We equip flying clubs that own closed grass fields, and fit each craft to one club's hangar, trailer and chargers.
We need a single-seat electric multicopter for short supervised flights by trained pilots.

1. Volume is 30 a year. Works cost should be about 40,000 euros each, with all tooling paid off by one year's craft.
2. It carries one pilot of 80 kg.
3. It hovers for 8 minutes with that pilot and lands with a fifth of its charge left.
4. Full thrust is at least 1.5 times the take-off weight.
5. If any one motor or any one battery fails, it still holds its height and attitude.
6. The belted pilot can cut all drive with one movement.
7. The turning propellers stay within a 4.2 m square pad. The craft passes under a door 1.6 m high. With propellers off, it fits a trailer 2.45 m wide inside.
8. Empty mass is 138 kg, the limit of the clubs' lifting tables.
9. It touches down on grass at 0.5 m/s without damage, the rotors still carrying two thirds of the weight, also when one front corner lands first.
10. Belts and their mountings hold the pilot at 9 g forward. If the craft tips over, its structure meets the ground before the pilot's head.
11. It charges from the clubs' chargers: 88.8 V nominal, 100.8 V full, 30 A.
12. It flies in dry weather from 0 to 35 °C, stands on wet grass, and is stored under a roof.

The maker should be a light fabrication and machine shop that can saw, bend, weld, mill, turn, cut sheet and print. It should have suppliers for castings, mouldings, composites, extrusions, forgings, coatings, electronics and standard parts.

---

The pilot is 80 kg and the batteries will weigh more than the frame and skids together, so I size for a take-off mass near 240 kg, or 2.4 kN, although the brief's limit would give 218. Three needs then pull against each other: large propellers for a cheap hover, a trailer only 2.45 m wide, and no single motor or battery that can bring the craft down.

**Where eight propellers can go**

Four single rotors are the cheapest layout, but losing one tips the craft over. Eight rotors spread round the pilot would have the most disc area. On a 4.2 m pad their outer motors would stand about 1.4 m from the centre line, so the craft would be some 2.9 m wide in the trailer, and two rotors would block the way to the seat. I choose four coaxial pairs. A motor 151 mm across may then stand at most 1,149 mm out, and I put it at 1,110.

The body sets the propeller size. Lower propellers of 1,498 mm pass the side skins by just under 70 mm. The upper ones are 1,372 mm, so the outer part of each lower disc works in air that the upper one has not yet speeded up. The two discs are 316 mm apart. The rear arms are 260 mm higher than the front ones, which keeps their rotors further out of the front wake in forward flight.

Pitch is fixed and each motor drives its propeller directly. Variable pitch or gears would add eight mechanisms to buy and maintain, and speed alone can control lift, roll, pitch and yaw. I estimate 16 N m at 2,370 rpm for an upper rotor in hover, and 18 N m at 2,050 rpm for a lower one. The motors are rated at 22 N m. At 3,000 rpm a lower rotor asks 40 N m against a peak of 44, and a pair lifts about 1,070 N. Two sealed 6005 bearings, with collars on the shaft, hold each rotor both ways, because the lower motors hang upside down.

**Losing a battery without tipping over**

One large battery would end the flight when it failed. One battery per arm would take away a whole corner. I use four packs. Each feeds one upper motor and the lower motor diagonally opposite, which turns the other way, so lift and yaw stay nearly in trim. The other six rotors should lift about 3,100 N.

Each pack has 24 cells of 22 Ah, which gives the 88.8 V the chargers want, and 4 × 88.8 × 22 = 7.8 kWh in all. The hover takes 4 × (16 × 248 + 18 × 215) = 31 kW at the shafts, or about 37 kW from the packs. One pack lies across the nose and one under the knees, about 1,005 and 350 mm ahead of the rotor centre. Two stand behind the seat, 630 mm aft of it, so the packs nearly balance.

The packs stay in the craft and charge through capped sockets. Their folded sheet cases close on foam seals and have no fans, which keeps dew off the cells but lets a flight warm them by an estimated 25 K.

The key and the stop button sit beside the joystick, within 550 mm of the right shoulder. Either one drops all four contactors. Two separate 12 V channels hold each contactor in, so one broken lead or blown fuse drops one pack at most.

**Carrying the arms**

At full thrust each arm bends its root by 1,070 × (1,110 − 236) = 935 N m. A folding or bolted root would have to pass that through a joint, and the trailer does not require one. One unbroken 6061 tube therefore carries both arms of an end, held in two milled clamps. At 60 × 4 mm its section modulus is 9,240 mm³, so it bears 101 MPa, or about 111 across the locating pin's hole, of a yield near 240. That hole is in the top, which thrust puts in compression; fatigue at its rim has still to be worked out. A 50 × 4 tube would bear 152 MPa, and its tips would rise 41 mm instead of 23.

The controllers sit on printed PA12 clamps. Their pegs enter the tube's sides, where bending stress is nil. At 240 of each half a year, a mould would not pay.

The body is a welded truss of 6061 tube, mostly 25 mm with a 2 mm wall. A carbon shell would be lighter, but its moulds would have to be paid off by 30 craft. Steel tube of equal mass would have a wall of only 0.7 mm, which dents easily and is hard to weld at a notch. Welding drops 6061 to about 110 MPa, so the posts beside the arm clamps and a few other tubes have thicker walls. A single tube size and a hole saw cover most joints. The skins, floors and pack cases are laser-cut, and those that need it are folded, so they need no dies.

The shoulder belts wrap round a 25 × 3 tube between the upper rails, braced by two stays. Above it stands a pyramid cage whose top tube is at 1,380 mm.

**Coming down on grass**

Wheels or damped legs would add mass and parts. Two skids on two bent bows can spring by themselves. I estimate 315 N/mm for the four bow ends together, so the specified touchdown peaks near 2.2 g. The front bow, nearer the centre of mass, then takes about 1.5 kN at each end: 1,500 × 316 / 2,719 = 174 MPa, against a yield of about 240. Rubber bushes hold the bows under the floor, and a bent gear unbolts.

When one toe lands first, the skid is bent at its seam to the front bow. That sets its 40 × 4 section, with an estimated 83 MPa at 0.5 m/s, where the welded seam yields at about 110.

**Building and servicing**

The frame is welded in a jig, then drilled and coated. The skid gear and cross tubes are clamped on, then floors, packs, avionics, skins and seat go in. Controllers, mounts and motors follow, then the looms, and the propellers go on last, after each motor's direction has been checked. Most power leads run in tied looms beside the lower rails, with rubber strips where they cross cut sheet edges. Each controller has a latching plug, so an arm can be stripped without cutting a lead.

**What holds and what does not**

- Volume: not shown. The method needs no dies or moulds, but the shop's hours for 30 craft a year have to be added up.
- Cost: not costed. Direct drive, fixed pitch, sawn tube and folded sheet serve it, but parts, work and a thirtieth of the tooling must be summed against 40,000 euros before release.
- Pilot of 80 kg: to be shown by the thrust test; the loads here include him, with 156 + 8 + 80 = 244 kg, or 2,390 N.
- Hover: to be tested. 7.8 × 0.8 / 37 gives about 10 minutes, less with the mass of the cables and the blade shields.
- Thrust: 4 × 1,070 / 2,390 = 1.8 by estimate, to be tested.
- One motor or battery lost: 3,100 N against 2,390 by estimate, to be tested in tethered flight.
- Cutting all drive: met by either switch. One press or turn, within the 550 mm reach, opens all four contactors, which are rated at 500 A and carry 275 at full thrust.
- Pad: met, 3,718 × 3,658 mm over the discs, on 4,200.
- Door: met, 1,416 mm over the fitting on the cage, under 1,600.
- Trailer: met, 2,371 mm over the motors, inside 2,450.
- Empty mass: missed. Pack contents, motors, propellers, controllers, seat and belts are 88 kg as bought. With the structure I expect 156 kg, and cables add 8. Seat and packs must come out before the craft goes on the table; the packs alone weigh about 4 × 12 = 48 kg. I see no cheap way to save 26 kg and the mass of the blade shields, so I ask the buyer: may each craft come with a table rated for it with packs in?
- Touchdown: to be tested, level and on one toe.
- Belts at 9 g, and tipping over: to be tested. The cage's top is behind the head, so a tall pilot must be checked against the line from there to the dash tube.
- Chargers: voltage met, 24 × 3.7 = 88.8 V and 24 × 4.2 = 100.8 V. Each pack's socket is rated at just the 30 A asked, so its warming over a full charge is to be tested. The 32 A charging fuse would run at 94% of its rating, so a larger one must be chosen, with leads to suit. The cells' maker must confirm charging at 30 / 22 = 1.4 C.
- Weather: missed by estimate on a 35 °C day, otherwise to be tested. After a flight at 35 °C the cells may reach 60 °C and must cool before charging. Four charging leads must come with each craft. A relay in each is to read its pack's thermistors through the socket's signal pins, and close only while they show 0 to 45 °C, because charging below freezing can short a cell. Pouch cells usually bear 60 °C, so the flight controller must bar take-off while any cell is above 60 − 25 = 35 °C. The packs' data bus, now shared only with the display, has to be linked to it for that. On a 35 °C day any warmth left from charging therefore keeps the craft down. If tests confirm the 25 K, the cases must shed more heat, in a way that has still to be worked out.

Three weak spots stay open. The skid gear has no dampers, and a free drop of about 12 mm begins to bend the bows for good. I ask the buyer whether a gear bent that way may simply be replaced; if not, it needs dampers. There is only one flight controller, though it has three inertial units and two supplies. If it fails the craft falls, so a second one must take over all eight motors; that switch-over has to be worked out and tested. The propellers are unguarded, and the front lower discs turn level with the pilot's legs behind 1 mm skins, so people must keep clear and blades need regular inspection. Whoever supervises the flight must see the grass round the craft empty before the key is turned. The front upper discs turn level with the pilot's trunk, and the rear upper ones with the shoulders, where a shield would bar the way in. Blades and hubs must therefore be shown to hold twice their centrifugal load, as certified propellers do, and shields that stop a thrown blade must close both sides up to the upper rails. Tests must size the shields, which add mass.

The model below doesn't have the second flight controller, the shields, the better cooling, the charging leads, the larger charging fuses with their wiring or the packs' link to the flight controller yet. All six must be added, and tested along with the blades, hubs, charging relays and take-off limit, before a craft is released.

design.py (build123d, millimetres) builds the pieces and their assembly, and ends with product, the parts list, where each made piece names the folder of its shop programs. Part 1 of 4:

FILE: design.py
"""+x is the craft's left, +y is aft; the origin lies on the ground between the four rotor axes."""

import functools
import math
from collections import defaultdict, namedtuple

from build123d import *


# ---- Welded frame
RAIL_D, TUBE_D, RAIL_WALL, WALL, VENT_D = 30, 25, 3, 2, 3
# These walls keep every seam under 66 MPa at full thrust, and under its yield as welded, 110 MPa, both with 16 g on the harness and
# in a landing that bends the skid bows, which give way at 4.5 g
HEAVY_WALLS = {"Nose post": 3, "Front arm post": 3, "Rear arm post": 3, "Tail post": 6, "Heel tube": 3, "Harness tube": 3,
               "Dash tube": RAIL_WALL, "Cage top tube": RAIL_WALL}
NOTCH_PLAY = 0.4  # the hole saw is this much larger than the tube that a notch fits
NOTCH_TIP = 6  # a tube is sawn this much short, so that its notch has blunt tips
BODY_X, NOSE_X, END_Y, OVERHANG = 345, 250, 1170, 25
FRONT_BEND_Y, REAR_BEND_Y, UPPER_BEND_R, LOWER_BEND_R = -520, 565, 120, 100
NOSE_TOP_Z, TAIL_TOP_Z = 708, 1006
NOSE_LOW_Z, BELLY_Z, TAIL_LOW_Z = 465, 272, 755
ARM_POST_Y, FRONT_POST_Y = 980, -495
REAR_POST_Y, PACK_POST_Y = 490, 700
FRONT_DIAGONAL, REAR_DIAGONAL = (-40, 760), (20, 840)  # y on the lower rail, z on the post
DECK_DIAGONAL_YS, NOSE_DIAGONAL_INSET = (-965, -610), 20
DECK_BRACE_YS, DECK_CROSSING_AT = (-1045, -580), 0.46  # y on the upper rails; share of the deck diagonal's length
DASH_Y, DASH_Z, DASH_HALF = -660, 926, 150
FRONT_STRUT, REAR_STRUT = (-1140, 90), (-548, 108)  # y on the upper rail, x on the dash tube
CAGE_Y, CAGE_Z, CAGE_HALF, CAGE_X = 532, 1380, 135, 100
LEG_Y, STAY_Y = 510, 1105
BRACE_AT, CAGE_CROSS_AT = (0.09, 0.58), 0.625  # shares of the leg's and the stay's length
LOWER_TIE_AT, UPPER_TIE_AT = (0.08, 0.52), (0.68, 0.87)
BOW_YS = (-420, 520)
SEAT_TUBE_YS, SEAT_BOSS_X = (-200, 70), 300
HARNESS_X, HARNESS_STAY = 65, (115, 660)  # the belts' x; a stay's x on the harness tube and y on the upper rail
NOSE_PACK_AT, FOOTREST_TUBE_AT, HEEL_TUBE_AT = 150, 430, 620  # along the nose floor
REAR_PACK_Z = 690  # height of the rear packs' middle
DECK_TUBE_YS = (740, 945)
BOSS_D, BOSS_PLAY = 16, 0.2
RIVET_D, RIVET_BULB_D, PILOT_D, RIVET_HOLE_D, SKIN_HOLE_D, SCREW_HOLE_D = 4, 5.6, 4.1, 4.2, 4.2, 4.5
BEARER_W, BEARER_T, BEARER_OUT, BEARER_SHORT = 60, 16, 12, 9

# ---- Sheet on the frame
SKIN_T, SKIN_BELOW_RAIL, SKIN_PAST_POST = 1, 11, 9  # the right skin mirrors the left
SKIN_NOTCH = [(-450, 726), (-239, 534), (-235, 420), (-103, 420), (-100, 562), (92, 566), (193, 583), (380, 820)]  # y, z
SKIN_SLOTS = [(-1070, 505, -8), (-610, 725, 8), (-405, 416, 0), (445, 433, 0), (442, 852, 8), (670, 883, 8), (650, 505, 33),
              (1056, 748, 33)]  # y, z, slope
SLOT_L, SLOT_W, ARM_NOTCH_W, ARM_NOTCH_DROP = 66, 8, 72, 27
PLATE_T = 2
CAGE_PLATE = [(-10, 18), (605, 18), (162, 478), (91, 478)]  # from the leg's foot toward the stay's
CAGE_WINDOWS = [[(168, 412), (275, 288), (205, 228)], [(122, 392), (152, 222), (94, 250)], [(85, 214), (178, 186), (45, 68)],
                [(308, 260), (472, 88), (238, 196)], [(238, 150), (450, 46), (256, 46)], [(192, 150), (216, 46), (80, 46)]]
PLY_T, PLY_ENDS, PLY_NOTCH_D = 6, (40, 650), 36  # its ends, along the nose floor; a driver passes the notches
FLOOR_T, FLOOR_HALF, FLOOR_RIVET_XS, FLOOR_BEND_R = 1.5, 270, (-240, 0, 240), 3
FOOTREST_W, FOOTREST_L, FOOTREST_T, FOOTREST_AT, FOOTREST_ANGLE, FOOTREST_BEND_R = 440, 240, 3, 370, 50, 4
FOOTREST_WING, FOOTREST_TOE, FOOTREST_LIP = (24, 160), 100, 24  # along the plate; ahead of the heel; depth
FOOTREST_BOLT_X, FOOTREST_STEP, WIDE_WASHER_T = 150, 70, 1.2  # for a short pilot it is bolted one step further aft
PANEL_ROWS, PANEL_RIVET_AT = ((150, 18), (240, -98)), (0.55, 0.8)  # half width, and height over the dash tube
DISPLAY_W, DISPLAY_H, DISPLAY_V = 150, 72, -54
BULKHEAD_RIM, BULKHEAD_R = 18, 10  # beyond the packs' bolts; at its corners
DECK_HALF, DECK_RIVET_XS = 255, (-230, 0, 230)
K_FACTOR = 0.38

# ---- Arms
ARM_D, ROTOR_X, ROTOR_Y, ARM_TIP = 60, 1110, 1080, 60
ARM_WALL = 4  # one tube carries both arms of an end: 101 MPa at its saddles under full thrust
FRONT_ARM_Z, REAR_ARM_Z, FRONT_ESC_X, REAR_ESC_X = 625, 885, 542, 480
CLAMP_T, CLAMP_GAP, CLAMP_BOLT_Y = 20, 1, 42
CLAMP_INSET = 27  # so that a straight driver passes the lower rail
SADDLE_HALF, SADDLE_H, CAP_HALF, CAP_H = 72, 47, 52, 37
SPRING_PIN_D, SPRING_PIN_L, SPRING_PIN_GRIP = 5, 12, 8  # ISO 8752
PIN_HOLE_D, PEG_HOLE_D = SPRING_PIN_D + 0.3, 9
PEG_D, PEG_L = PEG_HOLE_D - 0.5, 4  # a peg in each controller band keeps it from turning
ESC_L, ESC_H, ESC_T, ESC_Y, ESC_Z, ESC_GROOVES = 130, 64, 42, 38, 4, range(-20, 36, 11)  # x from the controller's middle
ESC_SCREW_X, ESC_SCREW_Z = 32, 24
ESC_PLUG, ESC_PLUG_Y, ESC_SOCKET_DEPTH = (44, 18, 30), 14, 12  # height, thickness and length; from the controller's back
BAND_X, BAND_W, BAND_D, BAND_LUG_Z, BAND_LUG_T, PAD_T = 52, 20, 70, 48, 13, 5
SLEEVE_X, SLEEVE_L, SLEEVE_T, BULLET_PITCH = 120, 56, 10, 9
ESC_TIE_XS, FRONT_TIE_XS, REAR_TIE_XS, TIE_W, TIE_T = ESC_GROOVES[2::2], (816, 945), (690, 945), 5, 1
FRONT_ROOT_TIE_X, REAR_ROOT_TIE_X = 312, 272
DECK_TIES = {"Deck diagonal": (390, 420, 510), "Rear deck brace": (80, 250, 340)}  # along the tube
MOUNT_L, MOUNT_W, MOUNT_H, MOUNT_PLATE, MOUNT_WALL = 112, 90, 51, 8, 12
EAR_Y, EAR_TIP, EAR_T = 63, 69, 16
MOTOR_PILOT, MOTOR_PCD, LEAD_SLOT = 30, 70, (28, 10, 36)  # an insulated bullet contact passes the slot
MOTOR_D, MOTOR_H, BELL_Z, STATOR_D, STACK, STATOR_SLOTS, MAGNETS = 151, 100, 20, 132, (28, 74), 36, 42
MAGNET_T, MAGNET_GAP, TOOTH_W, TOOTH_TIP, SLOT_MOUTH = 3, 1.5, 4.5, 1.5, 2.5
TOWER_D, SHAFT_D, BEARING_D, BEARING_W, BEARING_ZS = 58, 25, 47, 12, (8, 68)  # 6005
HUB_D, HUB_T, HUB_PCD, HUB_PILOT, HUB_PLATE_T = 58, 14, 40, 10, 4  # six M6 on a 40 circle
UPPER_PROPELLER_D, LOWER_PROPELLER_D, BLADE_ROOT = 1372, 1498, 90  # 54 and 59 in
# per cent of the blade beyond its root, leading edge, trailing edge, pitch angle, thickness, droop
BLADE = [(0, 31, -35, 14, 12, 1), (8, 44, -62, 23, 13, 3), (16, 48, -82, 24, 13, 3), (27, 47, -75, 19, 11, 3), (43, 43, -60, 14, 9, 3),
         (62, 37, -45, 11, 7, 2), (80, 30, -32, 9, 5, 2), (93, 24, -24, 8, 4, 3), (97.5, 14, -24, 7, 4, 8), (100, -4, -28, 7, 3, 18)]
BLADE_SHANK = [(18, 20, -20, 0, 12, 0), (50, 25, -25, 2, 12, 0)]  # by radius
# name, side, y, z, the controllers' x, then the upper propeller's hand (1: anticlockwise from above) and both propellers' angles
ARMS = [("front left", 1, -ROTOR_Y, FRONT_ARM_Z, FRONT_ESC_X, 1, 52, 53),
        ("front right", -1, -ROTOR_Y, FRONT_ARM_Z, FRONT_ESC_X, -1, 30, 15),
        ("rear left", 1, ROTOR_Y, REAR_ARM_Z, REAR_ESC_X, -1, 73, 75),
        ("rear right", -1, ROTOR_Y, REAR_ARM_Z, REAR_ESC_X, 1, 97, 62)]

# ---- Skids
SKID_D, SKID_X, SKID_BEND_Y, SKID_TIP, SKID_RISE, SKID_R = 40, 628, 730, 238, 37, 160
SKID_WALL = 4  # bears a nose-down touchdown at the front bow's seam
BOW_D, BOW_WALL, BOW_Z, BOW_BEND_X, BOW_R = 35, 4, 234, 455, 160
DRAIN_D, DRAIN_AT, SUNK_PLUG_L = 4, 45, 7
SKID_CLAMP_X, SKID_CLAMP_T, SKID_CLAMP_HALF, SKID_BOLT_Y, SKID_BUSH_D, SKID_BUSH_LIP = 312, 25, 35, 27, 41, 3
SKID_CAP_H, TUBE_CAP_H, SQUEEZE = 27, 19, 0.5  # rubber bushes and plugs are this much tighter than their seats

# ---- Seat: spine y, z, rim y, z, half width and thickness, from the headrest to the knees
SEAT = [(524, 1196, 520, 1198, 40, 22), (511, 1176, 503, 1180, 60, 24), (492, 1138, 482, 1143, 82, 26), (457, 1058, 439, 1066, 120, 28),
        (428, 995, 402, 1007, 166, 30), (400, 936, 366, 953, 206, 34), (350, 840, 300, 866, 246, 50), (275, 722, 186, 760, 254, 90),
        (190, 618, 88, 668, 254, 125), (108, 520, -5, 592, 252, 115), (20, 455, -70, 552, 250, 62), (-80, 438, -128, 546, 250, 32),
        (-210, 468, -225, 600, 252, 26), (-350, 525, -365, 688, 252, 24), (-425, 562, -428, 662, 244, 22), (-452, 570, -454, 600, 228, 22)]
SEAT_FOOT_X, SEAT_FOOT_Z, HIP_SLOT = 120, 400, (-20, 500, 66, 16)  # y, z, length, height
BELT_SLOT, FIELD_DEPTH = (68, 424, 986, 88, 44), 5  # x, y, z, length, width
SEAT_BEARER_T, SEAT_BEARER_TOP, SEAT_BEARER_END, SEAT_BEARER_BEAM, SEAT_BEARER_FOOT = 16, 150, 312, 24, 20
BELT_W, BELT_T, ANCHOR_BUSH_D, ANCHOR_BUSH_L = 56, 2, 12, 3.5
SHELF_X, SHELF_Z, SHELF_YS, CONSOLE_T = -297, 560, (-178, 0), 4
STICK_Y, KEY_Y, STOP_Y, SWITCH_D = -150, -88, -28, 22  # all within 550 of the belted pilot's right shoulder
STICK_RANGE, WHEEL_RANGE, WHEEL_D, WHEEL_W, WHEEL_AT = 20, 30, 24, 10, (0, 11, 140)  # the climb wheel, on the grip

# ---- Battery packs
PACK_L, PACK_W, PACK_H, PACK_T, PACK_FOOT, PACK_X = 360, 204, 114, 1.5, 28, 112
PACK_BOLT_X, PACK_BOLT_Y, COVER_FLANGE, COVER_SCREW_Y, COVER_SCREW_Z = 70, 195, 24, 140, 100
CELLS, CELL_T, END_PLATE_T, MODULE_Y, MODULE_H, LINER_T = 24, 9, 9, -172, 92, 3
MODULE_L = CELLS * CELL_T + 2 * END_PLATE_T
MODULE_SCREWS = [(MODULE_Y + END_PLATE_T / 2, 30), (MODULE_Y + END_PLATE_T / 2, 70), (MODULE_Y + MODULE_L - END_PLATE_T / 2, 30),
                 (MODULE_Y + MODULE_L - END_PLATE_T / 2, 70)]
LINK_PITCH, LINK_W, LINK_T, POLE_Y, POLE_Z, PLUS_X, MINUS_X, CONTACTOR_X = 51, 20, 3, 98, 72, 75, -82, 10
SWITCHED_X = 2 * CONTACTOR_X - (PLUS_X - LINK_PITCH)
STANDOFF_H, FOOT_T, CLINCH_D = 8, 4, 5.4
HOLDER_AT, HOLDER_SIZE, HOLDER_PITCH = (84, 96), (20, 32, 32), 46
PACK_FEET = [(CONTACTOR_X - 34, POLE_Y), (CONTACTOR_X + 34, POLE_Y), (-30, 130), (60, 128),
             *[(HOLDER_AT[0], HOLDER_AT[1] + way * HOLDER_PITCH / 2) for way in (-1, 1)]]
SOCKET_AT, SOCKET_SIZE, PLUG_H, HANDLE_PITCH = (52, 153), (72, 30), 26, 120
RELIEF_AT, RELIEF_HOLE_D, CHARGE_AT = (0, 150), 36, (0, 100)  # the relief vent blows through the floor or bulkhead, away from the pilot
LID_SEAL_T, END_SEAL_T, SEAL_SQUEEZE = 4, 5, 1
KNEE_PACK_Y = BOW_YS[0] + PACK_BOLT_X

# ---- Avionics: place on the deck, size, and the pitch of two screws
UNITS = {"Converter": ([(-212, 0), (212, 0)], (66, 110, 26), 90), "Flight controller": ([(0, -30)], (44, 94, 30), 76),
         "Backup battery": ([(72, 0)], (50, 110, 28), 90),
         "Radio": ([(138, -42)], (40, 64, 16), 48), "Satellite antenna": ([(0, 56), (138, 46)], (46, 46, 18), 26)}
BOARD_X, BOARD_W, BOARD_L, BOARD_T, BOARD_HOLES = -100, 80, 120, 1.6, (36, 56)
BOARD_PEG_INSET = 4.6  # each Micro-Fit 3.0 socket is located by a peg
# The board's sockets: edge, and place along it. Channel A takes the right edge and channel B the left.
BOARD_PORTS = {"display": (-1, 46), "backup": (1, 46), "pack 1": (1, -13), "pack 2": (1, 3), "pack 3": (-1, -13), "pack 4": (-1, 3),
               **{f"{port} {channel}": (edge, y) for channel, edge in (("A", -1), ("B", 1))
                  for port, y in (("converter", 36), ("key", 26), ("stop", 16), ("controller", -29), ("joystick", -43))}}
PILOT_SOCKET_XS, PILOT_SOCKET_YS, PILOT_SOCKET_Z, CARRIER_H = (-15, -5, 5, 15), (-41, -29, 29, 41), 11, 16  # on the flight controller
HOOD_H, HOOD_T, HOOD_SCREW_Y = 30, 2, 72
RANGER_AT, RANGER_PITCH = (0, -120), 36
FITTING_W, FITTING_D, FITTING_LUG_Z, FITTING_LUG_T, FITTING_BOLT_X = 56, 42, 28, 8, 15

# ---- Looms inside the body
POWER_D, LEAD_D, SIGNAL_D, SENSOR_D, POWER_PITCH, SIGNAL_PITCH = 8, 6, 4, 3, 8.5, 4.2
LOOM_IN, LOOM_UP, LOOM_TIE_YS = 19, 28, (-465, -330, -175, 130, 440)  # the first lead's place beside a lower rail
RISER_X, RISER_TIE_ZS, RISER_HALF, RISER_NOTCH = 252, (540, 760), 9, (236, 796)  # where a loom climbs the bulkhead, and passes it
STRIP_T, STRIP_LEG, STRIP_L, STRIP_RUN_OUT = 0.8, 4, 160, 20  # a U strip covers each cut edge of thin sheet that a lead crosses

X, Y, Z = Vector(1, 0, 0), Vector(0, 1, 0), Vector(0, 0, 1)
BASE = (Align.CENTER, Align.CENTER, Align.MIN)
TAPER = (BODY_X - NOSE_X) / (END_Y + FRONT_BEND_Y)
TAPER_ANGLE = math.degrees(math.atan(TAPER))
CLEARANCE = {3: 3.4, 4: 4.5, 5: 5.5, 6: 6.6, 8: 9}
PITCH = {3: 0.5, 4: 0.7, 5: 0.8, 6: 1, 8: 1.25, 22: 1}


# ---------------------------------------------------------------- Features

def at(point, way=Z, across=None):
    """A place whose z points along way."""
    return Plane(origin=point, z_dir=way, x_dir=across).location


def block(x0, x1, y0, y1, z0, z1, mode=Mode.ADD):
    with Locations(((x0 + x1) / 2, (y0 + y1) / 2, (z0 + z1) / 2)):
        Box(abs(x1 - x0), abs(y1 - y0), abs(z1 - z0), mode=mode)


def stud(points, way, d, length, mode=Mode.ADD):
    with Locations(*[at(p, way) for p in points]):
        Cylinder(d / 2, length, align=BASE, mode=mode)


def bore(points, way, d, depth):
    stud(points, way, d, depth, Mode.SUBTRACT)


def holes(points, d):
    with Locations(*points):
        Circle(d / 2, mode=Mode.SUBTRACT)


def circle_of(count, d, start=0):
    return [(d / 2 * math.cos(math.radians(start + 360 * k / count)), d / 2 * math.sin(math.radians(start + 360 * k / count)))
            for k in range(count)]


def corners(x, y):
    return [(a * x, b * y) for a in (-1, 1) for b in (-1, 1)]


def outline(points, mode=Mode.ADD):
    """A polygon, whichever way round its points run."""
    area = sum(a[0] * b[1] - a[1] * b[0] for a, b in zip(points, [*points[1:], points[0]]))
    return Polygon(*(points if area > 0 else points[::-1]), align=None, mode=mode)


def turned(profile):
    """A piece of revolution about z, from (radius, z) points."""
    with BuildPart() as part:
        with BuildSketch(Plane.XZ):
            outline(profile)
        revolve(axis=Axis.Z)
    return part.part


def bent_tube(points, d, wall, radius):
    with BuildPart() as tube:
        with BuildLine() as path:
            FilletPolyline(*points, radius=radius)
        with BuildSketch(Plane(origin=points[0], z_dir=points[1] - points[0])):
            Circle(d / 2)
            Circle(d / 2 - wall, mode=Mode.SUBTRACT)
        sweep(path=path.wire())
    return tube.part


# A bend's line runs through "at" in the blank, the flange lies toward "out", and a positive angle folds up.
Bend = namedtuple("Bend", "at out angle radius")
Sheet = namedtuple("Sheet", "blank thickness bends", defaults=[()])


def allowance(angle, radius, thickness):
    return math.radians(abs(angle)) * (radius + K_FACTOR * thickness)


def setback(angle, radius, thickness):
    """From the corner in which two outer faces would meet back to the bend's line in the blank."""
    return (radius + thickness) * math.tan(math.radians(abs(angle) / 2)) - allowance(angle, radius, thickness) / 2


def folded(sheet):
    """The blank at its thickness, with its bends made from the outermost inward."""
    with BuildPart() as part:
        extrude(sheet.blank, amount=sheet.thickness, dir=Z)
        for bend in sheet.bends:
            out, width = Vector(bend.out), allowance(bend.angle, bend.radius, sheet.thickness)
            root = Vector(bend.at) - out * width / 2
            flange = split(part.part, Plane(root + out * width, z_dir=out), mode=Mode.PRIVATE)
            split(bisect_by=Plane(root, z_dir=out), keep=Keep.BOTTOM)
            axis = Axis(root + Z * (sheet.thickness + bend.radius if bend.angle > 0 else -bend.radius),
                        out.cross(Z) * math.copysign(1, bend.angle))
            revolve(part.faces().filter_by(lambda f: abs((f.center() - root).dot(out)) < 1e-4 and f.normal_at().dot(out) > 0.999), axis,
                    abs(bend.angle))
            add(flange.translate(-out * width).rotate(axis, abs(bend.angle)))
    return part.part


# ---------------------------------------------------------------- Frame

def half_width(y):
    return BODY_X - TAPER * max(0, FRONT_BEND_Y - y, y - REAR_BEND_Y)


def top(y, side=1):
    """The upper rail's axis at y."""
    return Vector(side * half_width(y), y, NOSE_TOP_Z + (TAIL_TOP_Z - NOSE_TOP_Z) * (y + END_Y) / (2 * END_Y))


def low(y, side=1):
    """The lower rail's axis at y."""
    nose = (NOSE_LOW_Z - BELLY_Z) * (FRONT_BEND_Y - y) / (END_Y + FRONT_BEND_Y)
    tail = (TAIL_LOW_Z - BELLY_Z) * (y - REAR_BEND_Y) / (END_Y - REAR_BEND_Y)
    return Vector(side * half_width(y), y, BELLY_Z + max(0, nose, tail))


def outward(y):
    """The left side's normal at y."""
    return Vector(1, TAPER * ((y > REAR_BEND_Y) - (y < FRONT_BEND_Y)), 0).normalized()


def other(v):
    return Vector(-v.X, v.Y, v.Z)


class Tube(namedtuple("Tube", "a b face")):
    """A straight tube between two nodes; its screws and bosses stand along face."""

    length = property(lambda self: (self.b - self.a).length)
    way = property(lambda self: (self.b - self.a).normalized())
    plane = property(lambda self: Plane(self.a, self.way, self.way.cross(self.face)))
    mirrored = property(lambda self: Tube(*map(other, self)))

    def share(self, part):
        return self.a + (self.b - self.a) * part


def pair(tube):
    return [tube, tube.mirrored]


def post(y):
    return pair(Tube(low(y), top(y), outward(y)))


def across(node, face=Z):
    return Tube(node, other(node), face)


RAIL_YS = (-END_Y - OVERHANG, FRONT_BEND_Y, REAR_BEND_Y, END_Y + OVERHANG)
TOP_WAY = (top(100) - top(0)).normalized()
TOP_FACE = X.cross(TOP_WAY)
NOSE_WAY = Vector(0, END_Y + FRONT_BEND_Y, BELLY_Z - NOSE_LOW_Z).normalized()
NOSE_FLOOR = Plane((0, -END_Y, NOSE_LOW_Z), X, X.cross(NOSE_WAY)).offset(TUBE_D / 2)
CAGE_TOP = Vector(CAGE_X, CAGE_Y, CAGE_Z)
CAGE_FACE = (top(STAY_Y) - top(LEG_Y)).cross(CAGE_TOP - top(LEG_Y)).normalized()
LEG, STAY = Tube(top(LEG_Y), CAGE_TOP, CAGE_FACE), Tube(top(STAY_Y), CAGE_TOP, CAGE_FACE)
BACK_FACE = STAY.way.cross(X).normalized()
PANEL_FACE = (Vector(0, DASH_Y, DASH_Z) - top(REAR_STRUT[0])).cross(X).normalized()
DASH_STRUT = Tube(top(REAR_STRUT[0]), Vector(REAR_STRUT[1], DASH_Y, DASH_Z), PANEL_FACE)
NOSE_STRUT_TOP = Vector(FRONT_STRUT[1], DASH_Y, DASH_Z)
NOSE_STRUT = Tube(top(FRONT_STRUT[0]), NOSE_STRUT_TOP, (NOSE_STRUT_TOP - top(FRONT_STRUT[0])).cross(X).normalized())
FRONT_SLOPE = Tube(low(FRONT_DIAGONAL[0]), Vector(BODY_X, FRONT_POST_Y, FRONT_DIAGONAL[1]), X)
DECK_DIAGONAL = Tube(top(DECK_DIAGONAL_YS[0], -1), top(DECK_DIAGONAL_YS[1]), TOP_FACE)
HARNESS_Z = top(REAR_POST_Y).Z


def nose_tube(distance):
    return [across(low(-END_Y + NOSE_WAY.Y * distance), NOSE_FLOOR.z_dir)]


# In the order of welding: each tube is notched to the rails and to the tubes before it.
TUBES = {
    "Nose post": post(-END_Y),
    "Front arm post": post(-ARM_POST_Y),
    "Front post": post(FRONT_POST_Y),
    "Rear post": post(REAR_POST_Y),
    "Pack post": post(PACK_POST_Y),
    "Rear arm post": post(ARM_POST_Y),
    "Tail post": post(END_Y),
    "Front diagonal": pair(FRONT_SLOPE),
    "Rear diagonal": pair(Tube(low(REAR_DIAGONAL[0]), Vector(BODY_X, REAR_POST_Y, REAR_DIAGONAL[1]), X)),
    "Gear post": pair(Tube(low(BOW_YS[0]), FRONT_SLOPE.share((BOW_YS[0] - FRONT_DIAGONAL[0]) / (FRONT_POST_Y - FRONT_DIAGONAL[0])), X)),
    "Nose top tube": [across(top(-END_Y))],
    "Nose bottom tube": [across(low(-END_Y))],
    "Nose diagonal": [Tube(top(-END_Y) - X * NOSE_DIAGONAL_INSET, low(-END_Y, -1) + X * NOSE_DIAGONAL_INSET, Y)],
    "Deck diagonal": [DECK_DIAGONAL],
    "Front deck brace": [Tube(top(DECK_BRACE_YS[0]), DECK_DIAGONAL.share(DECK_CROSSING_AT), TOP_FACE)],
    "Rear deck brace": [Tube(top(DECK_BRACE_YS[1], -1), DECK_DIAGONAL.share(DECK_CROSSING_AT), TOP_FACE)],
    "Toe tube": nose_tube(NOSE_PACK_AT - PACK_BOLT_X),
    "Nose pack tube": nose_tube(NOSE_PACK_AT + PACK_BOLT_X),
    "Footrest tube": nose_tube(FOOTREST_TUBE_AT),
    "Heel tube": nose_tube(HEEL_TUBE_AT),
    "Floor tube": [across(low(BOW_YS[0]))],
    "Knee pack tube": [across(low(KNEE_PACK_Y + PACK_BOLT_X))],
    "Seat tube": [across(low(y)) for y in SEAT_TUBE_YS],
    "Rear floor tube": [across(low(BOW_YS[1]))],
    "Harness tube": [across(top(REAR_POST_Y))],
    "Rear pack tube": [across(Vector(half_width(PACK_POST_Y), PACK_POST_Y, REAR_PACK_Z + z), -Y) for z in (-PACK_BOLT_Y, PACK_BOLT_Y)],
    "Front deck tube": [across(top(DECK_TUBE_YS[0]), -TOP_FACE)],
    "Rear deck tube": [across(top(DECK_TUBE_YS[1]), -TOP_FACE)],
    "Tail top tube": [across(top(END_Y))],
    "Tail bottom tube": [across(low(END_Y))],
    "Harness stay": pair(Tube(Vector(HARNESS_STAY[0], REAR_POST_Y, HARNESS_Z), top(HARNESS_STAY[1]), TOP_FACE)),
    "Dash tube": [across(Vector(DASH_HALF, DASH_Y, DASH_Z))],
    "Left nose strut": [NOSE_STRUT],
    "Right nose strut": [NOSE_STRUT.mirrored],
    "Left dash strut": [DASH_STRUT],
    "Right dash strut": [DASH_STRUT.mirrored],
    "Cage top tube": [across(Vector(CAGE_HALF, CAGE_Y, CAGE_Z))],
    "Left cage leg": [LEG],
    "Right cage leg": [LEG.mirrored],
    "Left cage stay": [STAY],
    "Right cage stay": [STAY.mirrored],
    "Cage brace": pair(Tube(LEG.share(BRACE_AT[0]), STAY.share(BRACE_AT[1]), CAGE_FACE)),
    "Cage cross tube": [across(STAY.share(CAGE_CROSS_AT), BACK_FACE)],
    "Lower cage tie": [Tube(other(STAY.share(LOWER_TIE_AT[0])), STAY.share(LOWER_TIE_AT[1]), BACK_FACE)],
    "Upper cage tie": [Tube(other(STAY.share(UPPER_TIE_AT[0])), STAY.share(UPPER_TIE_AT[1]), BACK_FACE)],
}


def from_middle(name, xs):
    return [TUBES[name][0].length / 2 - x for x in xs]


# Holes, as distances along a tube. Those for bolts, rivets and pins are drilled after welding, through the piece that they hold.
SKIN_BOLTS = {"Nose post": (35, 190), "Front arm post": (75, 230), "Front post": (75, 260, 475), "Rear post": (75, 300, 510),
              "Pack post": (60, 260, 460), "Rear arm post": (45, 290), "Tail post": (45, 210), "Front diagonal": (150, 340),
              "Rear diagonal": (150, 380)}
LEG_RIVETS, STAY_RIVETS = (110, 270, 440), (90, 310, 560)
PANEL_RIVETS = [round(DASH_STRUT.length * part) for part in PANEL_RIVET_AT]
PILOTS = {"Left cage leg": LEG_RIVETS, "Right cage leg": LEG_RIVETS, "Left cage stay": STAY_RIVETS, "Right cage stay": STAY_RIVETS,
          "Left dash strut": PANEL_RIVETS, "Right dash strut": PANEL_RIVETS, "Floor tube": from_middle("Floor tube", FLOOR_RIVET_XS[::2]),
          **{name: from_middle(name, FLOOR_RIVET_XS) for name in ("Heel tube", "Rear floor tube")},
          **{name: from_middle(name, DECK_RIVET_XS) for name in ("Front deck tube", "Rear deck tube")}}
PACK_BOLT_XS = [side * PACK_X + x for side in (-1, 1) for x in (-PACK_BOLT_X, PACK_BOLT_X)]
BOSSES = {**{name: from_middle(name, (-PACK_BOLT_Y, PACK_BOLT_Y)) for name in ("Toe tube", "Nose pack tube", "Floor tube", "Knee pack tube")},
          "Rear pack tube": from_middle("Rear pack tube", PACK_BOLT_XS), "Seat tube": from_middle("Seat tube", (SEAT_BOSS_X, -SEAT_BOSS_X))}
PIN_HOLES = {name: from_middle(name, (-SKID_CLAMP_X, SKID_CLAMP_X)) for name in ("Floor tube", "Rear floor tube")}


def vent(name):
    """A tube that is welded shut breathes and drains in the middle of its longest plain stretch."""
    marks = sorted([0, TUBES[name][0].length, *[mark for table in (SKIN_BOLTS, PILOTS, BOSSES) for mark in table.get(name, ())]])
    return [round(sum(max(zip(marks, marks[1:]), key=lambda ends: round(ends[1] - ends[0]))) / 2)]


VENTS = {name: vent(name) for name in TUBES if name not in ("Dash tube", "Cage top tube")}
# Holes, their diameter and their depth: a rivet's hole passes one wall only.
DRILLED_BEFORE = ((BOSSES, BOSS_D + BOSS_PLAY, TUBE_D), (VENTS, VENT_D, TUBE_D))
DRILLED_AFTER = ((SKIN_BOLTS, SKIN_HOLE_D, TUBE_D), (PILOTS, PILOT_D, TUBE_D / 4), (PIN_HOLES, PIN_HOLE_D, TUBE_D))


def seats(name, distances, copy=0):
    """Where a tube's holes come out of its face."""
    tube = TUBES[name][copy]
    return [tube.a + tube.way * distance + tube.face * TUBE_D / 2 for distance in distances]


def nearest(tube, mate):
    """The distance between two tubes' axes, and how far along the mate they come nearest."""
    offset, slant = tube.a - mate.a, tube.way.dot(mate.way)
    along = min(max((slant * offset.dot(mate.way) - offset.dot(tube.way)) / max(1 - slant ** 2, 1e-9), 0), tube.length)
    on_mate = min(max((offset + tube.way * along).dot(mate.way), 0), mate.length)
    along = min(max((mate.way * on_mate - offset).dot(tube.way), 0), tube.length)
    return (offset + tube.way * along - mate.way * on_mate).length, on_mate


def mates(name, copy=0):
    """What a tube is notched to and welded on: (copy's name, axis, diameter). One that lies in line with it is beyond its node."""
    members = [(rail, Tube(line(y0, side), line(y1, side), X), d) for y0, y1 in zip(RAIL_YS, RAIL_YS[1:])
               for rail, line, side, d in (("Upper rail-1", top, 1, RAIL_D), ("Upper rail-2", top, -1, RAIL_D),
                                           ("Left lower rail-1", low, 1, TUBE_D), ("Right lower rail-1", low, -1, TUBE_D))]
    for earlier in list(TUBES)[:list(TUBES).index(name)]:
        members += [(f"{earlier}-{k + 1}", tube, TUBE_D) for k, tube in enumerate(TUBES[earlier])]
    tube = TUBES[name][copy]
    return [member for member in members if nearest(tube, member[1])[0] < 1 and abs(tube.way.dot(member[1].way)) < 0.97]


NOTCH_REACH = 100


def notches(name):
    """The hole saw's cuts in a tube's own frame: start, direction, diameter and depth. A cut ends where its mate does."""
    tube, cuts = TUBES[name][0], []
    for _, mate, d in mates(name):
        node = nearest(tube, mate)[1]
        start, end = node + NOTCH_REACH, node - NOTCH_REACH * (node > 1)
        if node > mate.length - 1:
            start, end = node - NOTCH_REACH, node
        start, end = (tube.plane.to_local_coords(mate.a + mate.way * s) for s in (start, end))
        cuts.append((start, (end - start).normalized(), d + NOTCH_PLAY, (end - start).length))
    return cuts


def sawn_ends(name):
    short = NOTCH_TIP if mates(name) else 0
    return short, TUBES[name][0].length - short


def wall_of(name):
    return HEAVY_WALLS.get(name, WALL)


def frame_tube(name):
    """A tube along x, notched at its ends and drilled along y."""
    first, last = sawn_ends(name)
    with BuildPart() as tube:
        with BuildSketch(Plane.YZ.offset(first)):
            Circle(TUBE_D / 2)
            Circle(TUBE_D / 2 - wall_of(name), mode=Mode.SUBTRACT)
        extrude(amount=last - first)
        for start, way, d, depth in notches(name):
            bore([start], way, d, depth)
        for table, d, depth in DRILLED_BEFORE + DRILLED_AFTER:
            if name in table:
                bore([(x, TUBE_D / 2 + 1, 0) for x in table[name]], -Y, d, depth + 2)
    return tube.part


def make_nose_post():
    return frame_tube("Nose post")


def make_front_arm_post():
    return frame_tube("Front arm post")


def make_front_post():
    return frame_tube("Front post")


def make_rear_post():
    return frame_tube("Rear post")


def make_pack_post():
    return frame_tube("Pack post")


def make_rear_arm_post():
    return frame_tube("Rear arm post")


def make_tail_post():
    return frame_tube("Tail post")


def make_front_diagonal():
    return frame_tube("Front diagonal")


def make_rear_diagonal():
    return frame_tube("Rear diagonal")


def make_gear_post():
    return frame_tube("Gear post")


def make_nose_top_tube():
    return frame_tube("Nose top tube")


def make_nose_bottom_tube():
    return frame_tube("Nose bottom tube")


def make_nose_diagonal():
    return frame_tube("Nose diagonal")


def make_deck_diagonal():
    return frame_tube("Deck diagonal")


def make_front_deck_brace():
    return frame_tube("Front deck brace")


def make_rear_deck_brace():
    return frame_tube("Rear deck brace")


def make_toe_tube():
    return frame_tube("Toe tube")


def make_nose_pack_tube():
    return frame_tube("Nose pack tube")


def make_footrest_tube():
    return frame_tube("Footrest tube")


def make_heel_tube():
    return frame_tube("Heel tube")


def make_floor_tube():
    return frame_tube("Floor tube")


def make_knee_pack_tube():
    return frame_tube("Knee pack tube")


def make_seat_tube():
    return frame_tube("Seat tube")


def make_rear_floor_tube():
    return frame_tube("Rear floor tube")


def make_harness_tube():
    return frame_tube("Harness tube")


def make_rear_pack_tube():
    return frame_tube("Rear pack tube")


def make_front_deck_tube():
    return frame_tube("Front deck tube")


def make_rear_deck_tube():
    return frame_tube("Rear deck tube")


def make_tail_top_tube():
    return frame_tube("Tail top tube")


def make_tail_bottom_tube():
    return frame_tube("Tail bottom tube")


def make_harness_stay():
    return frame_tube("Harness stay")


def make_dash_tube():
    return frame_tube("Dash tube")


def make_left_nose_strut():
    return frame_tube("Left nose strut")


def make_right_nose_strut():
    return frame_tube("Right nose strut")


def make_left_dash_strut():
    return frame_tube("Left dash strut")


def make_right_dash_strut():
    return frame_tube("Right dash strut")


def make_cage_top_tube():
    return frame_tube("Cage top tube")


def make_left_cage_leg():
    return frame_tube("Left cage leg")


def make_right_cage_leg():
    return frame_tube("Right cage leg")


def make_left_cage_stay():
    return frame_tube("Left cage stay")


def make_right_cage_stay():
    return frame_tube("Right cage stay")


def make_cage_brace():
    return frame_tube("Cage brace")


def make_cage_cross_tube():
    return frame_tube("Cage cross tube")


def make_lower_cage_tie():
    return frame_tube("Lower cage tie")


def make_upper_cage_tie():
    return frame_tube("Upper cage tie")


UPPER_RAIL_PLANE = Plane(top(RAIL_YS[0]), TOP_WAY, TOP_FACE)
UPPER_RAIL_PATH = [UPPER_RAIL_PLANE.to_local_coords(top(y)) for y in RAIL_YS]
LOWER_RAIL_PATH = [low(y) - low(RAIL_YS[0]) for y in RAIL_YS]


def make_upper_rail():
    return bent_tube(UPPER_RAIL_PATH, RAIL_D, RAIL_WALL, UPPER_BEND_R)


def make_left_lower_rail():
    return bent_tube(LOWER_RAIL_PATH, TUBE_D, RAIL_WALL, LOWER_BEND_R)


def make_right_lower_rail():
    return bent_tube([other(p) for p in LOWER_RAIL_PATH], TUBE_D, RAIL_WALL, LOWER_BEND_R)


def tube_plug(d, head):
    inside = (d + SQUEEZE) / 2 - RAIL_WALL
    return turned([(0, -14), (inside - 1, -14), (inside, -13), (inside, 0), *head])


BUMPER = [(18, 0), (18, 5), (15, 8), (4, 9), (4, 8), (0, 8)]


def make_upper_rail_bumper():
    return tube_plug(RAIL_D, BUMPER)


def make_lower_rail_bumper():
    return tube_plug(TUBE_D, BUMPER)


def flush_plug(d):
    return tube_plug(d, [(d / 2, 0), (d / 2, 1.5), (d / 2 - 2, 3), (0, 3)])


def make_rail_plug():
    return flush_plug(RAIL_D)


def make_tube_plug():
    return flush_plug(TUBE_D)


def sunk_plug(bore_d):
    """Lies inside a tube's end, flush with its deburred rim."""
    r = (bore_d + SQUEEZE) / 2
    return turned([(0, -2), (r - 3, -2), (r - 3, -SUNK_PLUG_L), (r - 1, -SUNK_PLUG_L), (r, 1 - SUNK_PLUG_L), (r, 0), (0, 0)])


def make_skid_plug():
    return sunk_plug(SKID_D - 2 * SKID_WALL)


def make_arm_plug():
    return sunk_plug(ARM_D - 2 * ARM_WALL)


def make_boss():
    """Welded through a tube, so that a bolt can't crush it."""
    with BuildPart() as boss:
        stud([(0, 0, 0)], -Z, BOSS_D, TUBE_D)
        bore([(0, 0, 0)], -Z, 8, TUBE_D)
    return boss.part


def clamp_x(y):
    return half_width(y) - CLAMP_INSET


BEARER_PLANE = Plane((half_width(-ARM_POST_Y), -ARM_POST_Y, 0), Vector(-TAPER, -1, 0), Z)
BEARER_SPAN = (END_Y - ARM_POST_Y) * math.hypot(1, TAPER)
BEARER_HOLES = [BEARER_PLANE.to_local_coords(Vector(clamp_x(-ROTOR_Y), -ROTOR_Y + y, 0)) for y in (-CLAMP_BOLT_Y, CLAMP_BOLT_Y)]


def make_clamp_bearer():
    """A flat bar between two posts; an arm saddle is bolted under it."""
    with BuildPart() as bearer:
        block(BEARER_SHORT, BEARER_SPAN - BEARER_SHORT, BEARER_OUT - BEARER_W, BEARER_OUT, -BEARER_T / 2, BEARER_T / 2)
        bore([(0, 0, -BEARER_T), (BEARER_SPAN, 0, -BEARER_T)], Z, TUBE_D + NOTCH_PLAY, 2 * BEARER_T)
        bore([p - Z * BEARER_T for p in BEARER_HOLES], Z, 8, 2 * BEARER_T)
    return bearer.part


# ---------------------------------------------------------------- Skins, plates and floors

def unrolled(y):
    """Where the frame's station y lies along a skin."""
    corner = TUBE_D * math.tan(math.radians(TAPER_ANGLE / 2))
    bend = min(max(y, FRONT_BEND_Y), REAR_BEND_Y)
    return bend + (y - bend) * math.hypot(1, TAPER) + corner * ((y > bend) - (y < bend))


def arm_notch_y(y):
    """The frame's station opposite the place where the cross tube at y passes the slanted skin."""
    return y - outward(y).Y * (TUBE_D + SKIN_T) / 2


def skin_sheet(side):
    end, corner = END_Y + SKIN_PAST_POST, TUBE_D / 2 * math.tan(math.radians(TAPER_ANGLE / 2))
    upper = lambda y: (y, top(y).Z - SKIN_BELOW_RAIL)
    rim = [upper(-end), upper(FRONT_BEND_Y), upper(SKIN_NOTCH[0][0]), *SKIN_NOTCH, upper(SKIN_NOTCH[-1][0]), upper(REAR_BEND_Y), upper(end),
           (end, low(end).Z - 4), (REAR_BEND_Y - 4, BELLY_Z + 8), (FRONT_BEND_Y + 4, BELLY_Z + 8), (-end, low(-end).Z - 4)]
    with BuildSketch() as blank:
        outline([(unrolled(y), z) for y, z in rim])
        fillet(blank.vertices().filter_by_position(Axis.X, SKIN_NOTCH[0][0] - 1, SKIN_NOTCH[-1][0] + 1).filter_by_position(Axis.Y,
                BELLY_Z + 50, 600), 15)
        for y, z in ((-ROTOR_Y, FRONT_ARM_Z), (ROTOR_Y, REAR_ARM_Z)):
            with Locations((unrolled(arm_notch_y(y)), z - ARM_NOTCH_DROP + 100)):
                SlotCenterToCenter(200, ARM_NOTCH_W, rotation=90, mode=Mode.SUBTRACT)
        for y, z, slope in SKIN_SLOTS:
            with Locations((unrolled(y), z)):
                SlotOverall(SLOT_L, SLOT_W, rotation=slope, mode=Mode.SUBTRACT)
        nodes = [TUBES[name][0].a + TUBES[name][0].way * s for name, distances in SKIN_BOLTS.items() for s in distances]
        holes([(unrolled(p.Y), p.Z) for p in nodes], SCREW_HOLE_D)
    return Sheet(blank.sketch, SKIN_T,
                 [Bend((FRONT_BEND_Y - corner, 0), (-1, 0), -side * TAPER_ANGLE, 1.5),
                  Bend((REAR_BEND_Y + corner, 0), (1, 0), -side * TAPER_ANGLE, 1.5)])


def make_left_skin():
    return folded(skin_sheet(1))


def make_right_skin():
    return folded(skin_sheet(-1))


def in_plane(plane, points):
    return [(p.X, p.Y) for p in map(plane.to_local_coords, points)]


CAGE_PLANE = Plane(LEG.a, STAY.a - LEG.a, CAGE_FACE).offset(TUBE_D / 2)
CAGE_SEATS = seats("Left cage leg", LEG_RIVETS) + seats("Left cage stay", STAY_RIVETS)


def cage_plate_sheet():
    with BuildSketch() as blank:
        outline(CAGE_PLATE)
        for window in CAGE_WINDOWS:
            outline(window, Mode.SUBTRACT)
        fillet(blank.vertices(), 2)
        holes(in_plane(CAGE_PLANE, CAGE_SEATS), RIVET_HOLE_D)
    return Sheet(blank.sketch, PLATE_T)


def make_cage_plate():
    return folded(cage_plate_sheet())


FOOTREST_ROWS = [FOOTREST_TUBE_AT + FOOTREST_STEP * (k - 0.5) for k in range(3)]
FOOTREST_BOLTS = [(x, s) for x in (-FOOTREST_BOLT_X, FOOTREST_BOLT_X) for s in FOOTREST_ROWS[:2]]
# The packs: one across the nose, one across the floor under the knees, and two on the bulkhead.
FLOOR_Z = BELLY_Z + TUBE_D / 2
NOSE_PACK, KNEE_PACK = Pos(0, NOSE_PACK_AT, PLY_T) * Rot(0, 0, 90), Pos(0, KNEE_PACK_Y, FLOOR_T) * Rot(0, 0, -90)
REAR_PACKS = [Pos(side * PACK_X, 0, FLOOR_T) for side in (1, -1)]


def pack_holes(place):
    """What a floor lets through under a pack: four bolts and the relief vent."""
    for points, d in ((corners(PACK_BOLT_X, PACK_BOLT_Y), CLEARANCE[8]), ([RELIEF_AT], RELIEF_HOLE_D)):
        holes([tuple((place * Pos(*p)).position)[:2] for p in points], d)


def nose_floor_sheet():
    edge = lambda s: half_width(-END_Y + NOSE_WAY.Y * s) - RAIL_D / 2 - 1
    front, back = PLY_ENDS
    under_screws = [(-ROTOR_Y + y - NOSE_FLOOR.origin.Y) / NOSE_WAY.Y for y in (-CLAMP_BOLT_Y, CLAMP_BOLT_Y)]
    with BuildSketch() as blank:
        outline([(-edge(front), front), (edge(front), front), (edge(back), back), (-edge(back), back)])
        fillet(blank.vertices().sort_by(Axis.Y)[-2:], 10)
        holes([(side * (clamp_x(-ROTOR_Y) + 6), s) for side in (-1, 1) for s in under_screws], PLY_NOTCH_D)
        pack_holes(NOSE_PACK)
        holes([(x, HEEL_TUBE_AT) for x in FLOOR_RIVET_XS], SCREW_HOLE_D)
        holes([(x, s) for x in (-FOOTREST_BOLT_X, FOOTREST_BOLT_X) for s in FOOTREST_ROWS], CLEARANCE[5])
    return Sheet(blank.sketch, PLY_T)


def make_nose_floor():
    return folded(nose_floor_sheet())


def footrest_sheet():
    """A sloping plate over the nose pack's edge; two wings stand on the floor under it, and a lip stiffens its top."""
    radius, slope = FOOTREST_BEND_R, math.radians(FOOTREST_ANGLE)
    heel, square = setback(FOOTREST_ANGLE, radius, FOOTREST_T), setback(90, radius, FOOTREST_T)
    up = lambda length: FOOTREST_AT + 2 * heel - length
    side_line, lip_line = FOOTREST_W / 2 - square, up(FOOTREST_L - square)
    out = lambda depth: side_line + depth + FOOTREST_T - square
    edge, (first, last) = side_line - allowance(90, radius, FOOTREST_T) / 2 - 1, FOOTREST_WING
    rim = [(edge - 30, FOOTREST_ROWS[1] + 15), (edge - 30, up(first - 8)), (edge, up(first - 8)), (edge, up(first)),
           (out(first * math.tan(slope)), up(first)), (out(FOOTREST_TOE * math.sin(slope)), up(FOOTREST_TOE * math.cos(slope))),
           (out(FOOTREST_LIP), up(last)), (edge, up(last)), (edge, lip_line + square - FOOTREST_LIP)]
    with BuildSketch() as blank:
        outline([*rim, *[(-x, y) for x, y in rim[::-1]]])
        fillet([*blank.vertices().sort_by(Axis.Y)[:2], *blank.vertices().sort_by(Axis.Y)[-2:]], 10)
        holes(FOOTREST_BOLTS, CLEARANCE[5])
        with Locations((0, up(FOOTREST_L / 2))), GridLocations(80, 0, 5, 1):
            Circle(20, mode=Mode.SUBTRACT)
    return Sheet(blank.sketch, FOOTREST_T, [Bend((0, lip_line), (0, -1), -90, radius),
                                            *[Bend((side * side_line, up(first + 30)), (side, 0), -90, radius) for side in (-1, 1)],
                                            Bend((0, up(heel)), (0, -1), FOOTREST_ANGLE, radius)])


def make_footrest():
    return folded(footrest_sheet())


RANGER_SCREWS = [(RANGER_AT[0] + x, RANGER_AT[1]) for x in (-RANGER_PITCH / 2, RANGER_PITCH / 2)]
FLOOR_RIVETS = [(x, BOW_YS[0]) for x in FLOOR_RIVET_XS[::2]] + [(x, BOW_YS[1]) for x in FLOOR_RIVET_XS]


def floor_sheet():
    """Its front is bent up onto the plywood and riveted through it to the heel tube, so that it bears the pilot's step."""
    angle, ply = math.degrees(math.asin(-NOSE_WAY.Z)), NOSE_FLOOR.offset(PLY_T).origin
    corner = (FLOOR_Z - ply.Z) / NOSE_WAY.Z
    line = ply.Y + NOSE_WAY.Y * corner + setback(angle, FLOOR_BEND_R, FLOOR_T)
    heel = line + setback(angle, FLOOR_BEND_R, FLOOR_T) - (corner - HEEL_TUBE_AT)
    front, back = heel - 20, BOW_YS[1] + 15
    with BuildSketch() as blank:
        with Locations((0, (front + back) / 2)):
            RectangleRounded(2 * FLOOR_HALF, back - front, 15)
        holes([*FLOOR_RIVETS, *[(x, heel) for x in FLOOR_RIVET_XS]], RIVET_HOLE_D)
        pack_holes(KNEE_PACK)
        holes(RANGER_SCREWS, CLEARANCE[3])
        holes([RANGER_AT], 14)
    return Sheet(blank.sketch, FLOOR_T, [Bend((0, line), (0, -1), angle, FLOOR_BEND_R)])


def make_floor():
    return folded(floor_sheet())

def bulkhead_sheet():
    with BuildSketch() as blank:
        half, (x, z) = PACK_BOLT_Y + BULKHEAD_RIM, RISER_NOTCH
        rim = [(FLOOR_HALF, -half), (FLOOR_HALF, z - REAR_PACK_Z), (x, z - REAR_PACK_Z), (x, half)]
        outline([*rim, *[(-x, y) for x, y in rim[::-1]]])
        fillet(blank.vertices(), BULKHEAD_R)
        for place in REAR_PACKS:
            pack_holes(place)
        with Locations(*[(side * RISER_X, z - REAR_PACK_Z) for side in (-1, 1) for z in RISER_TIE_ZS]), GridLocations(2 * RISER_HALF, 0, 2, 1):
            SlotOverall(TIE_W + 4, 3, rotation=90, mode=Mode.SUBTRACT)
    return Sheet(blank.sketch, FLOOR_T)


def make_bulkhead():
    return folded(bulkhead_sheet())


def edge_strip(path, thickness):
    """A rubber U along a sheet's edge; the sheet lies to the left of the path, with its middle at z = 0."""
    with BuildPart() as strip:
        with BuildSketch(Plane(path @ 0, Z.cross(path % 0), path % 0)):
            with Locations(((STRIP_LEG - STRIP_T) / 2, 0)):
                Rectangle(STRIP_LEG + STRIP_T, thickness + 2 * STRIP_T)
            Rectangle(STRIP_LEG, thickness, align=(Align.MIN, Align.CENTER), mode=Mode.SUBTRACT)
        sweep(path=path)
    return strip.part


def make_edge_strip():
    with BuildLine() as path:
        Line((-STRIP_L / 2, 0), (STRIP_L / 2, 0))
    return edge_strip(path.wire(), FLOOR_T)


def make_ledge_strip():
    """Follows the bulkhead's notch, over which a loom turns aft."""
    ledge = FLOOR_HALF - RISER_NOTCH[0]
    with BuildLine() as path:
        FilletPolyline((ledge, -STRIP_RUN_OUT), (ledge, 0), (0, 0), (0, STRIP_RUN_OUT), radius=BULKHEAD_R)
    return edge_strip(path.wire(), FLOOR_T)


def make_notch_strip():
    """Lines a skin's notch, under the leads of an arm."""
    with BuildLine() as path:
        CenterArc((0, 0), ARM_NOTCH_W / 2, 0, -180)
    return edge_strip(path.wire(), SKIN_T)


PANEL_PLANE = Plane((0, DASH_Y, DASH_Z), -X, PANEL_FACE).offset(TUBE_D / 2)
PANEL_SEATS = seats("Left dash strut", PANEL_RIVETS) + seats("Right dash strut", PANEL_RIVETS)
DISPLAY_SCREWS = corners(DISPLAY_W / 2 - 5, DISPLAY_H / 2 - 5)


def panel_sheet():
    with BuildSketch() as blank:
        outline([*PANEL_ROWS, *[(-x, y) for x, y in PANEL_ROWS[::-1]]])
        fillet(blank.vertices(), 8)
        holes(in_plane(PANEL_PLANE, PANEL_SEATS), RIVET_HOLE_D)
        holes([(x, y + DISPLAY_V) for x, y in DISPLAY_SCREWS], CLEARANCE[3])
        with Locations((0, DISPLAY_V)):
            RectangleRounded(DISPLAY_W - 24, DISPLAY_H - 10, 3, mode=Mode.SUBTRACT)
    return Sheet(blank.sketch, PLATE_T)


def make_panel():
    return folded(panel_sheet())


DECK_MIDDLE = top(sum(DECK_TUBE_YS) / 2)
DECK_PLANE = Plane((0, DECK_MIDDLE.Y, DECK_MIDDLE.Z), X, TOP_FACE).offset(-TUBE_D / 2 - PLATE_T)
DECK_SEATS = [p for name in ("Front deck tube", "Rear deck tube") for p in seats(name, PILOTS[name])]
BOARD_POSTS = [(BOARD_X + x, y) for x, y in corners(*BOARD_HOLES)]
STANDOFF_D = {3: 4.2, 4: 7.1}


def unit_screws(name):
    spots, _, pitch = UNITS[name]
    return [(x, y + way * pitch / 2) for x, y in spots for way in (-1, 1)]


def deck_sheet():
    with BuildSketch() as blank:
        RectangleRounded(2 * DECK_HALF, DECK_TUBE_YS[1] - DECK_TUBE_YS[0] + 28, 10)
        holes(in_plane(DECK_PLANE, DECK_SEATS), RIVET_HOLE_D)
        holes([p for name in UNITS for p in unit_screws(name)], CLEARANCE[3])
        holes(BOARD_POSTS, STANDOFF_D[3])
        holes([(BOARD_X, y) for y in (-HOOD_SCREW_Y, HOOD_SCREW_Y)], CLEARANCE[4])
    return Sheet(blank.sketch, PLATE_T)


def make_deck():
    return folded(deck_sheet())


# ---------------------------------------------------------------- Skids

SKID_END = Vector(0, SKID_BEND_Y + SKID_TIP * math.cos(math.radians(SKID_RISE)), SKID_TIP * math.sin(math.radians(SKID_RISE)))
SKID_PATH = [Vector(0, -SKID_END.Y, SKID_END.Z), Vector(0, -SKID_BEND_Y, 0), Vector(0, SKID_BEND_Y, 0), SKID_END]
BOW_FOOT = Vector(SKID_X, 0, SKID_D / 2 - BOW_Z)
BOW_PATH = [other(BOW_FOOT), Vector(-BOW_BEND_X, 0, 0), Vector(BOW_BEND_X, 0, 0), BOW_FOOT]
BOW_DRAINS = [foot + (bend - foot).normalized() * DRAIN_AT for foot, bend in (BOW_PATH[:2], BOW_PATH[:1:-1])]


def make_skid():
    return bent_tube(SKID_PATH, SKID_D, SKID_WALL, SKID_R)


def make_skid_bow():
    with BuildPart() as bow:
        add(bent_tube(BOW_PATH, BOW_D, BOW_WALL, BOW_R))
        bore([foot - Y * BOW_D for foot in (BOW_PATH[0], BOW_PATH[-1])], Y, SKID_D + NOTCH_PLAY, 2 * BOW_D)
        bore([p - Y * BOW_D for p in BOW_DRAINS], Y, DRAIN_D, 2 * BOW_D)
    return bow.part


def clamp_cap(seat_d, height, half, shoulder):
    """A cap's outline: the seat's centre is the origin, and the cap lies toward +y, with a flat for a bolt at each end."""
    with BuildSketch() as profile:
        with Locations((0, (shoulder + CLAMP_GAP / 2) / 2)):
            Rectangle(2 * half, shoulder - CLAMP_GAP / 2)
        with BuildLine():
            CenterArc((0, 0), height, math.degrees(math.asin(shoulder / height)), 180 - 2 * math.degrees(math.asin(shoulder / height)))
            Line((-math.sqrt(height ** 2 - shoulder ** 2), shoulder), (math.sqrt(height ** 2 - shoulder ** 2), shoulder))
        make_face()
        fillet(profile.vertices().filter_by_position(Axis.Y, shoulder - 0.1, shoulder + 0.1).filter_by(lambda v: abs(v.X) < half - 1), 6)
        Circle(seat_d / 2, mode=Mode.SUBTRACT)
    return profile.sketch


def clamp_block(profile, thickness, bolt_x, hole_d):
    with BuildPart() as clamp:
        extrude(profile, amount=thickness / 2, both=True)
        bore([(x, -60, 0) for x in (-bolt_x, bolt_x)], Y, hole_d, 120)
    return clamp.part


SKID_CAP_FLAT, TUBE_CAP_FLAT, ARM_CAP_FLAT = 19, 12, 20


def make_skid_cap():
    return clamp_block(clamp_cap(SKID_BUSH_D, SKID_CAP_H, SKID_CLAMP_HALF, SKID_CAP_FLAT), SKID_CLAMP_T, SKID_BOLT_Y, CLEARANCE[6])


def make_tube_cap():
    with BuildPart() as cap:
        add(clamp_block(clamp_cap(TUBE_D, TUBE_CAP_H, SKID_CLAMP_HALF, TUBE_CAP_FLAT), SKID_CLAMP_T, SKID_BOLT_Y, CLEARANCE[6]))
        bore([(0, 0, 0)], Y, SPRING_PIN_D, TUBE_CAP_H + 1)
    return cap.part


def make_skid_saddle():
    """Lies between a floor tube and the bow under it; both caps are screwed into it."""
    rise = BELLY_Z - BOW_Z
    with BuildSketch() as profile:
        with Locations((0, rise / 2)):
            Rectangle(2 * SKID_CLAMP_HALF, rise - CLAMP_GAP)
        holes([(0, 0)], SKID_BUSH_D)
        holes([(0, rise)], TUBE_D)
    return clamp_block(profile.sketch, SKID_CLAMP_T, SKID_BOLT_Y, 6)


def make_skid_bush():
    inside, outside, half = (BOW_D - SQUEEZE) / 2, (SKID_BUSH_D + SQUEEZE) / 2, SKID_CLAMP_T / 2
    end = [(outside, half), (outside + SKID_BUSH_LIP, half), (outside + SKID_BUSH_LIP, half + SKID_BUSH_LIP),
           (inside, half + SKID_BUSH_LIP)]
    return turned([*end, *[(r, -z) for r, z in end[::-1]]])


# ---------------------------------------------------------------- Cross tubes and what they carry

MOUNT_WALL_X = (MOUNT_L - MOUNT_WALL) / 2
ARM_END = ROTOR_X + ARM_TIP


def cross_tube_holes(y, esc_x):
    """x, direction, size and depth: the mounts' pins go in above and below, the saddles' pins above, the bands' pegs at both sides."""
    pins = [(ROTOR_X + MOUNT_WALL_X, -Z, PIN_HOLE_D, ARM_D), (clamp_x(y), -Z, PIN_HOLE_D, ARM_WALL)]
    pegs = [(esc_x + x, -Y, PEG_HOLE_D, ARM_D) for x in (-BAND_X, BAND_X)]
    return [(side * x, *hole) for side in (-1, 1) for x, *hole in pins + pegs]


def cross_tube(y, esc_x):
    with BuildPart() as tube:
        with BuildSketch(Plane.YZ):
            Circle(ARM_D / 2)
            Circle(ARM_D / 2 - ARM_WALL, mode=Mode.SUBTRACT)
        extrude(amount=ARM_END, both=True)
        for x, way, d, depth in cross_tube_holes(y, esc_x):
            bore([X * x - way * (ARM_D / 2 + 1)], way, d, depth + 2)
    return tube.part


def make_front_cross_tube():
    return cross_tube(-ROTOR_Y, FRONT_ESC_X)


def make_rear_cross_tube():
    return cross_tube(ROTOR_Y, REAR_ESC_X)


def make_arm_saddle():
    rim = [(CAP_HALF, CLAMP_GAP / 2), (SADDLE_HALF, 14), (SADDLE_HALF, SADDLE_H)]
    with BuildSketch() as profile:
        outline([*rim, *[(-x, y) for x, y in rim[::-1]]])
        Circle(ARM_D / 2, mode=Mode.SUBTRACT)
        for side in (-1, 1):
            with BuildSketch(mode=Mode.SUBTRACT) as window:
                outline([(side * 51, 8), (side * 70, 42), (side * 51, 42)])
                fillet(window.vertices(), 3)
    with BuildPart() as saddle:
        add(clamp_block(profile.sketch, CLAMP_T, CLAMP_BOLT_Y, CLEARANCE[8]))
        bore([(0, 0, 0)], Y, SPRING_PIN_D, SADDLE_H)
    return saddle.part


def make_arm_cap():
    return clamp_block(clamp_cap(ARM_D, CAP_H, CAP_HALF, ARM_CAP_FLAT), CLAMP_T, CLAMP_BOLT_Y, CLEARANCE[8])


ESC_SCREWS = corners(ESC_SCREW_X, ESC_SCREW_Z)
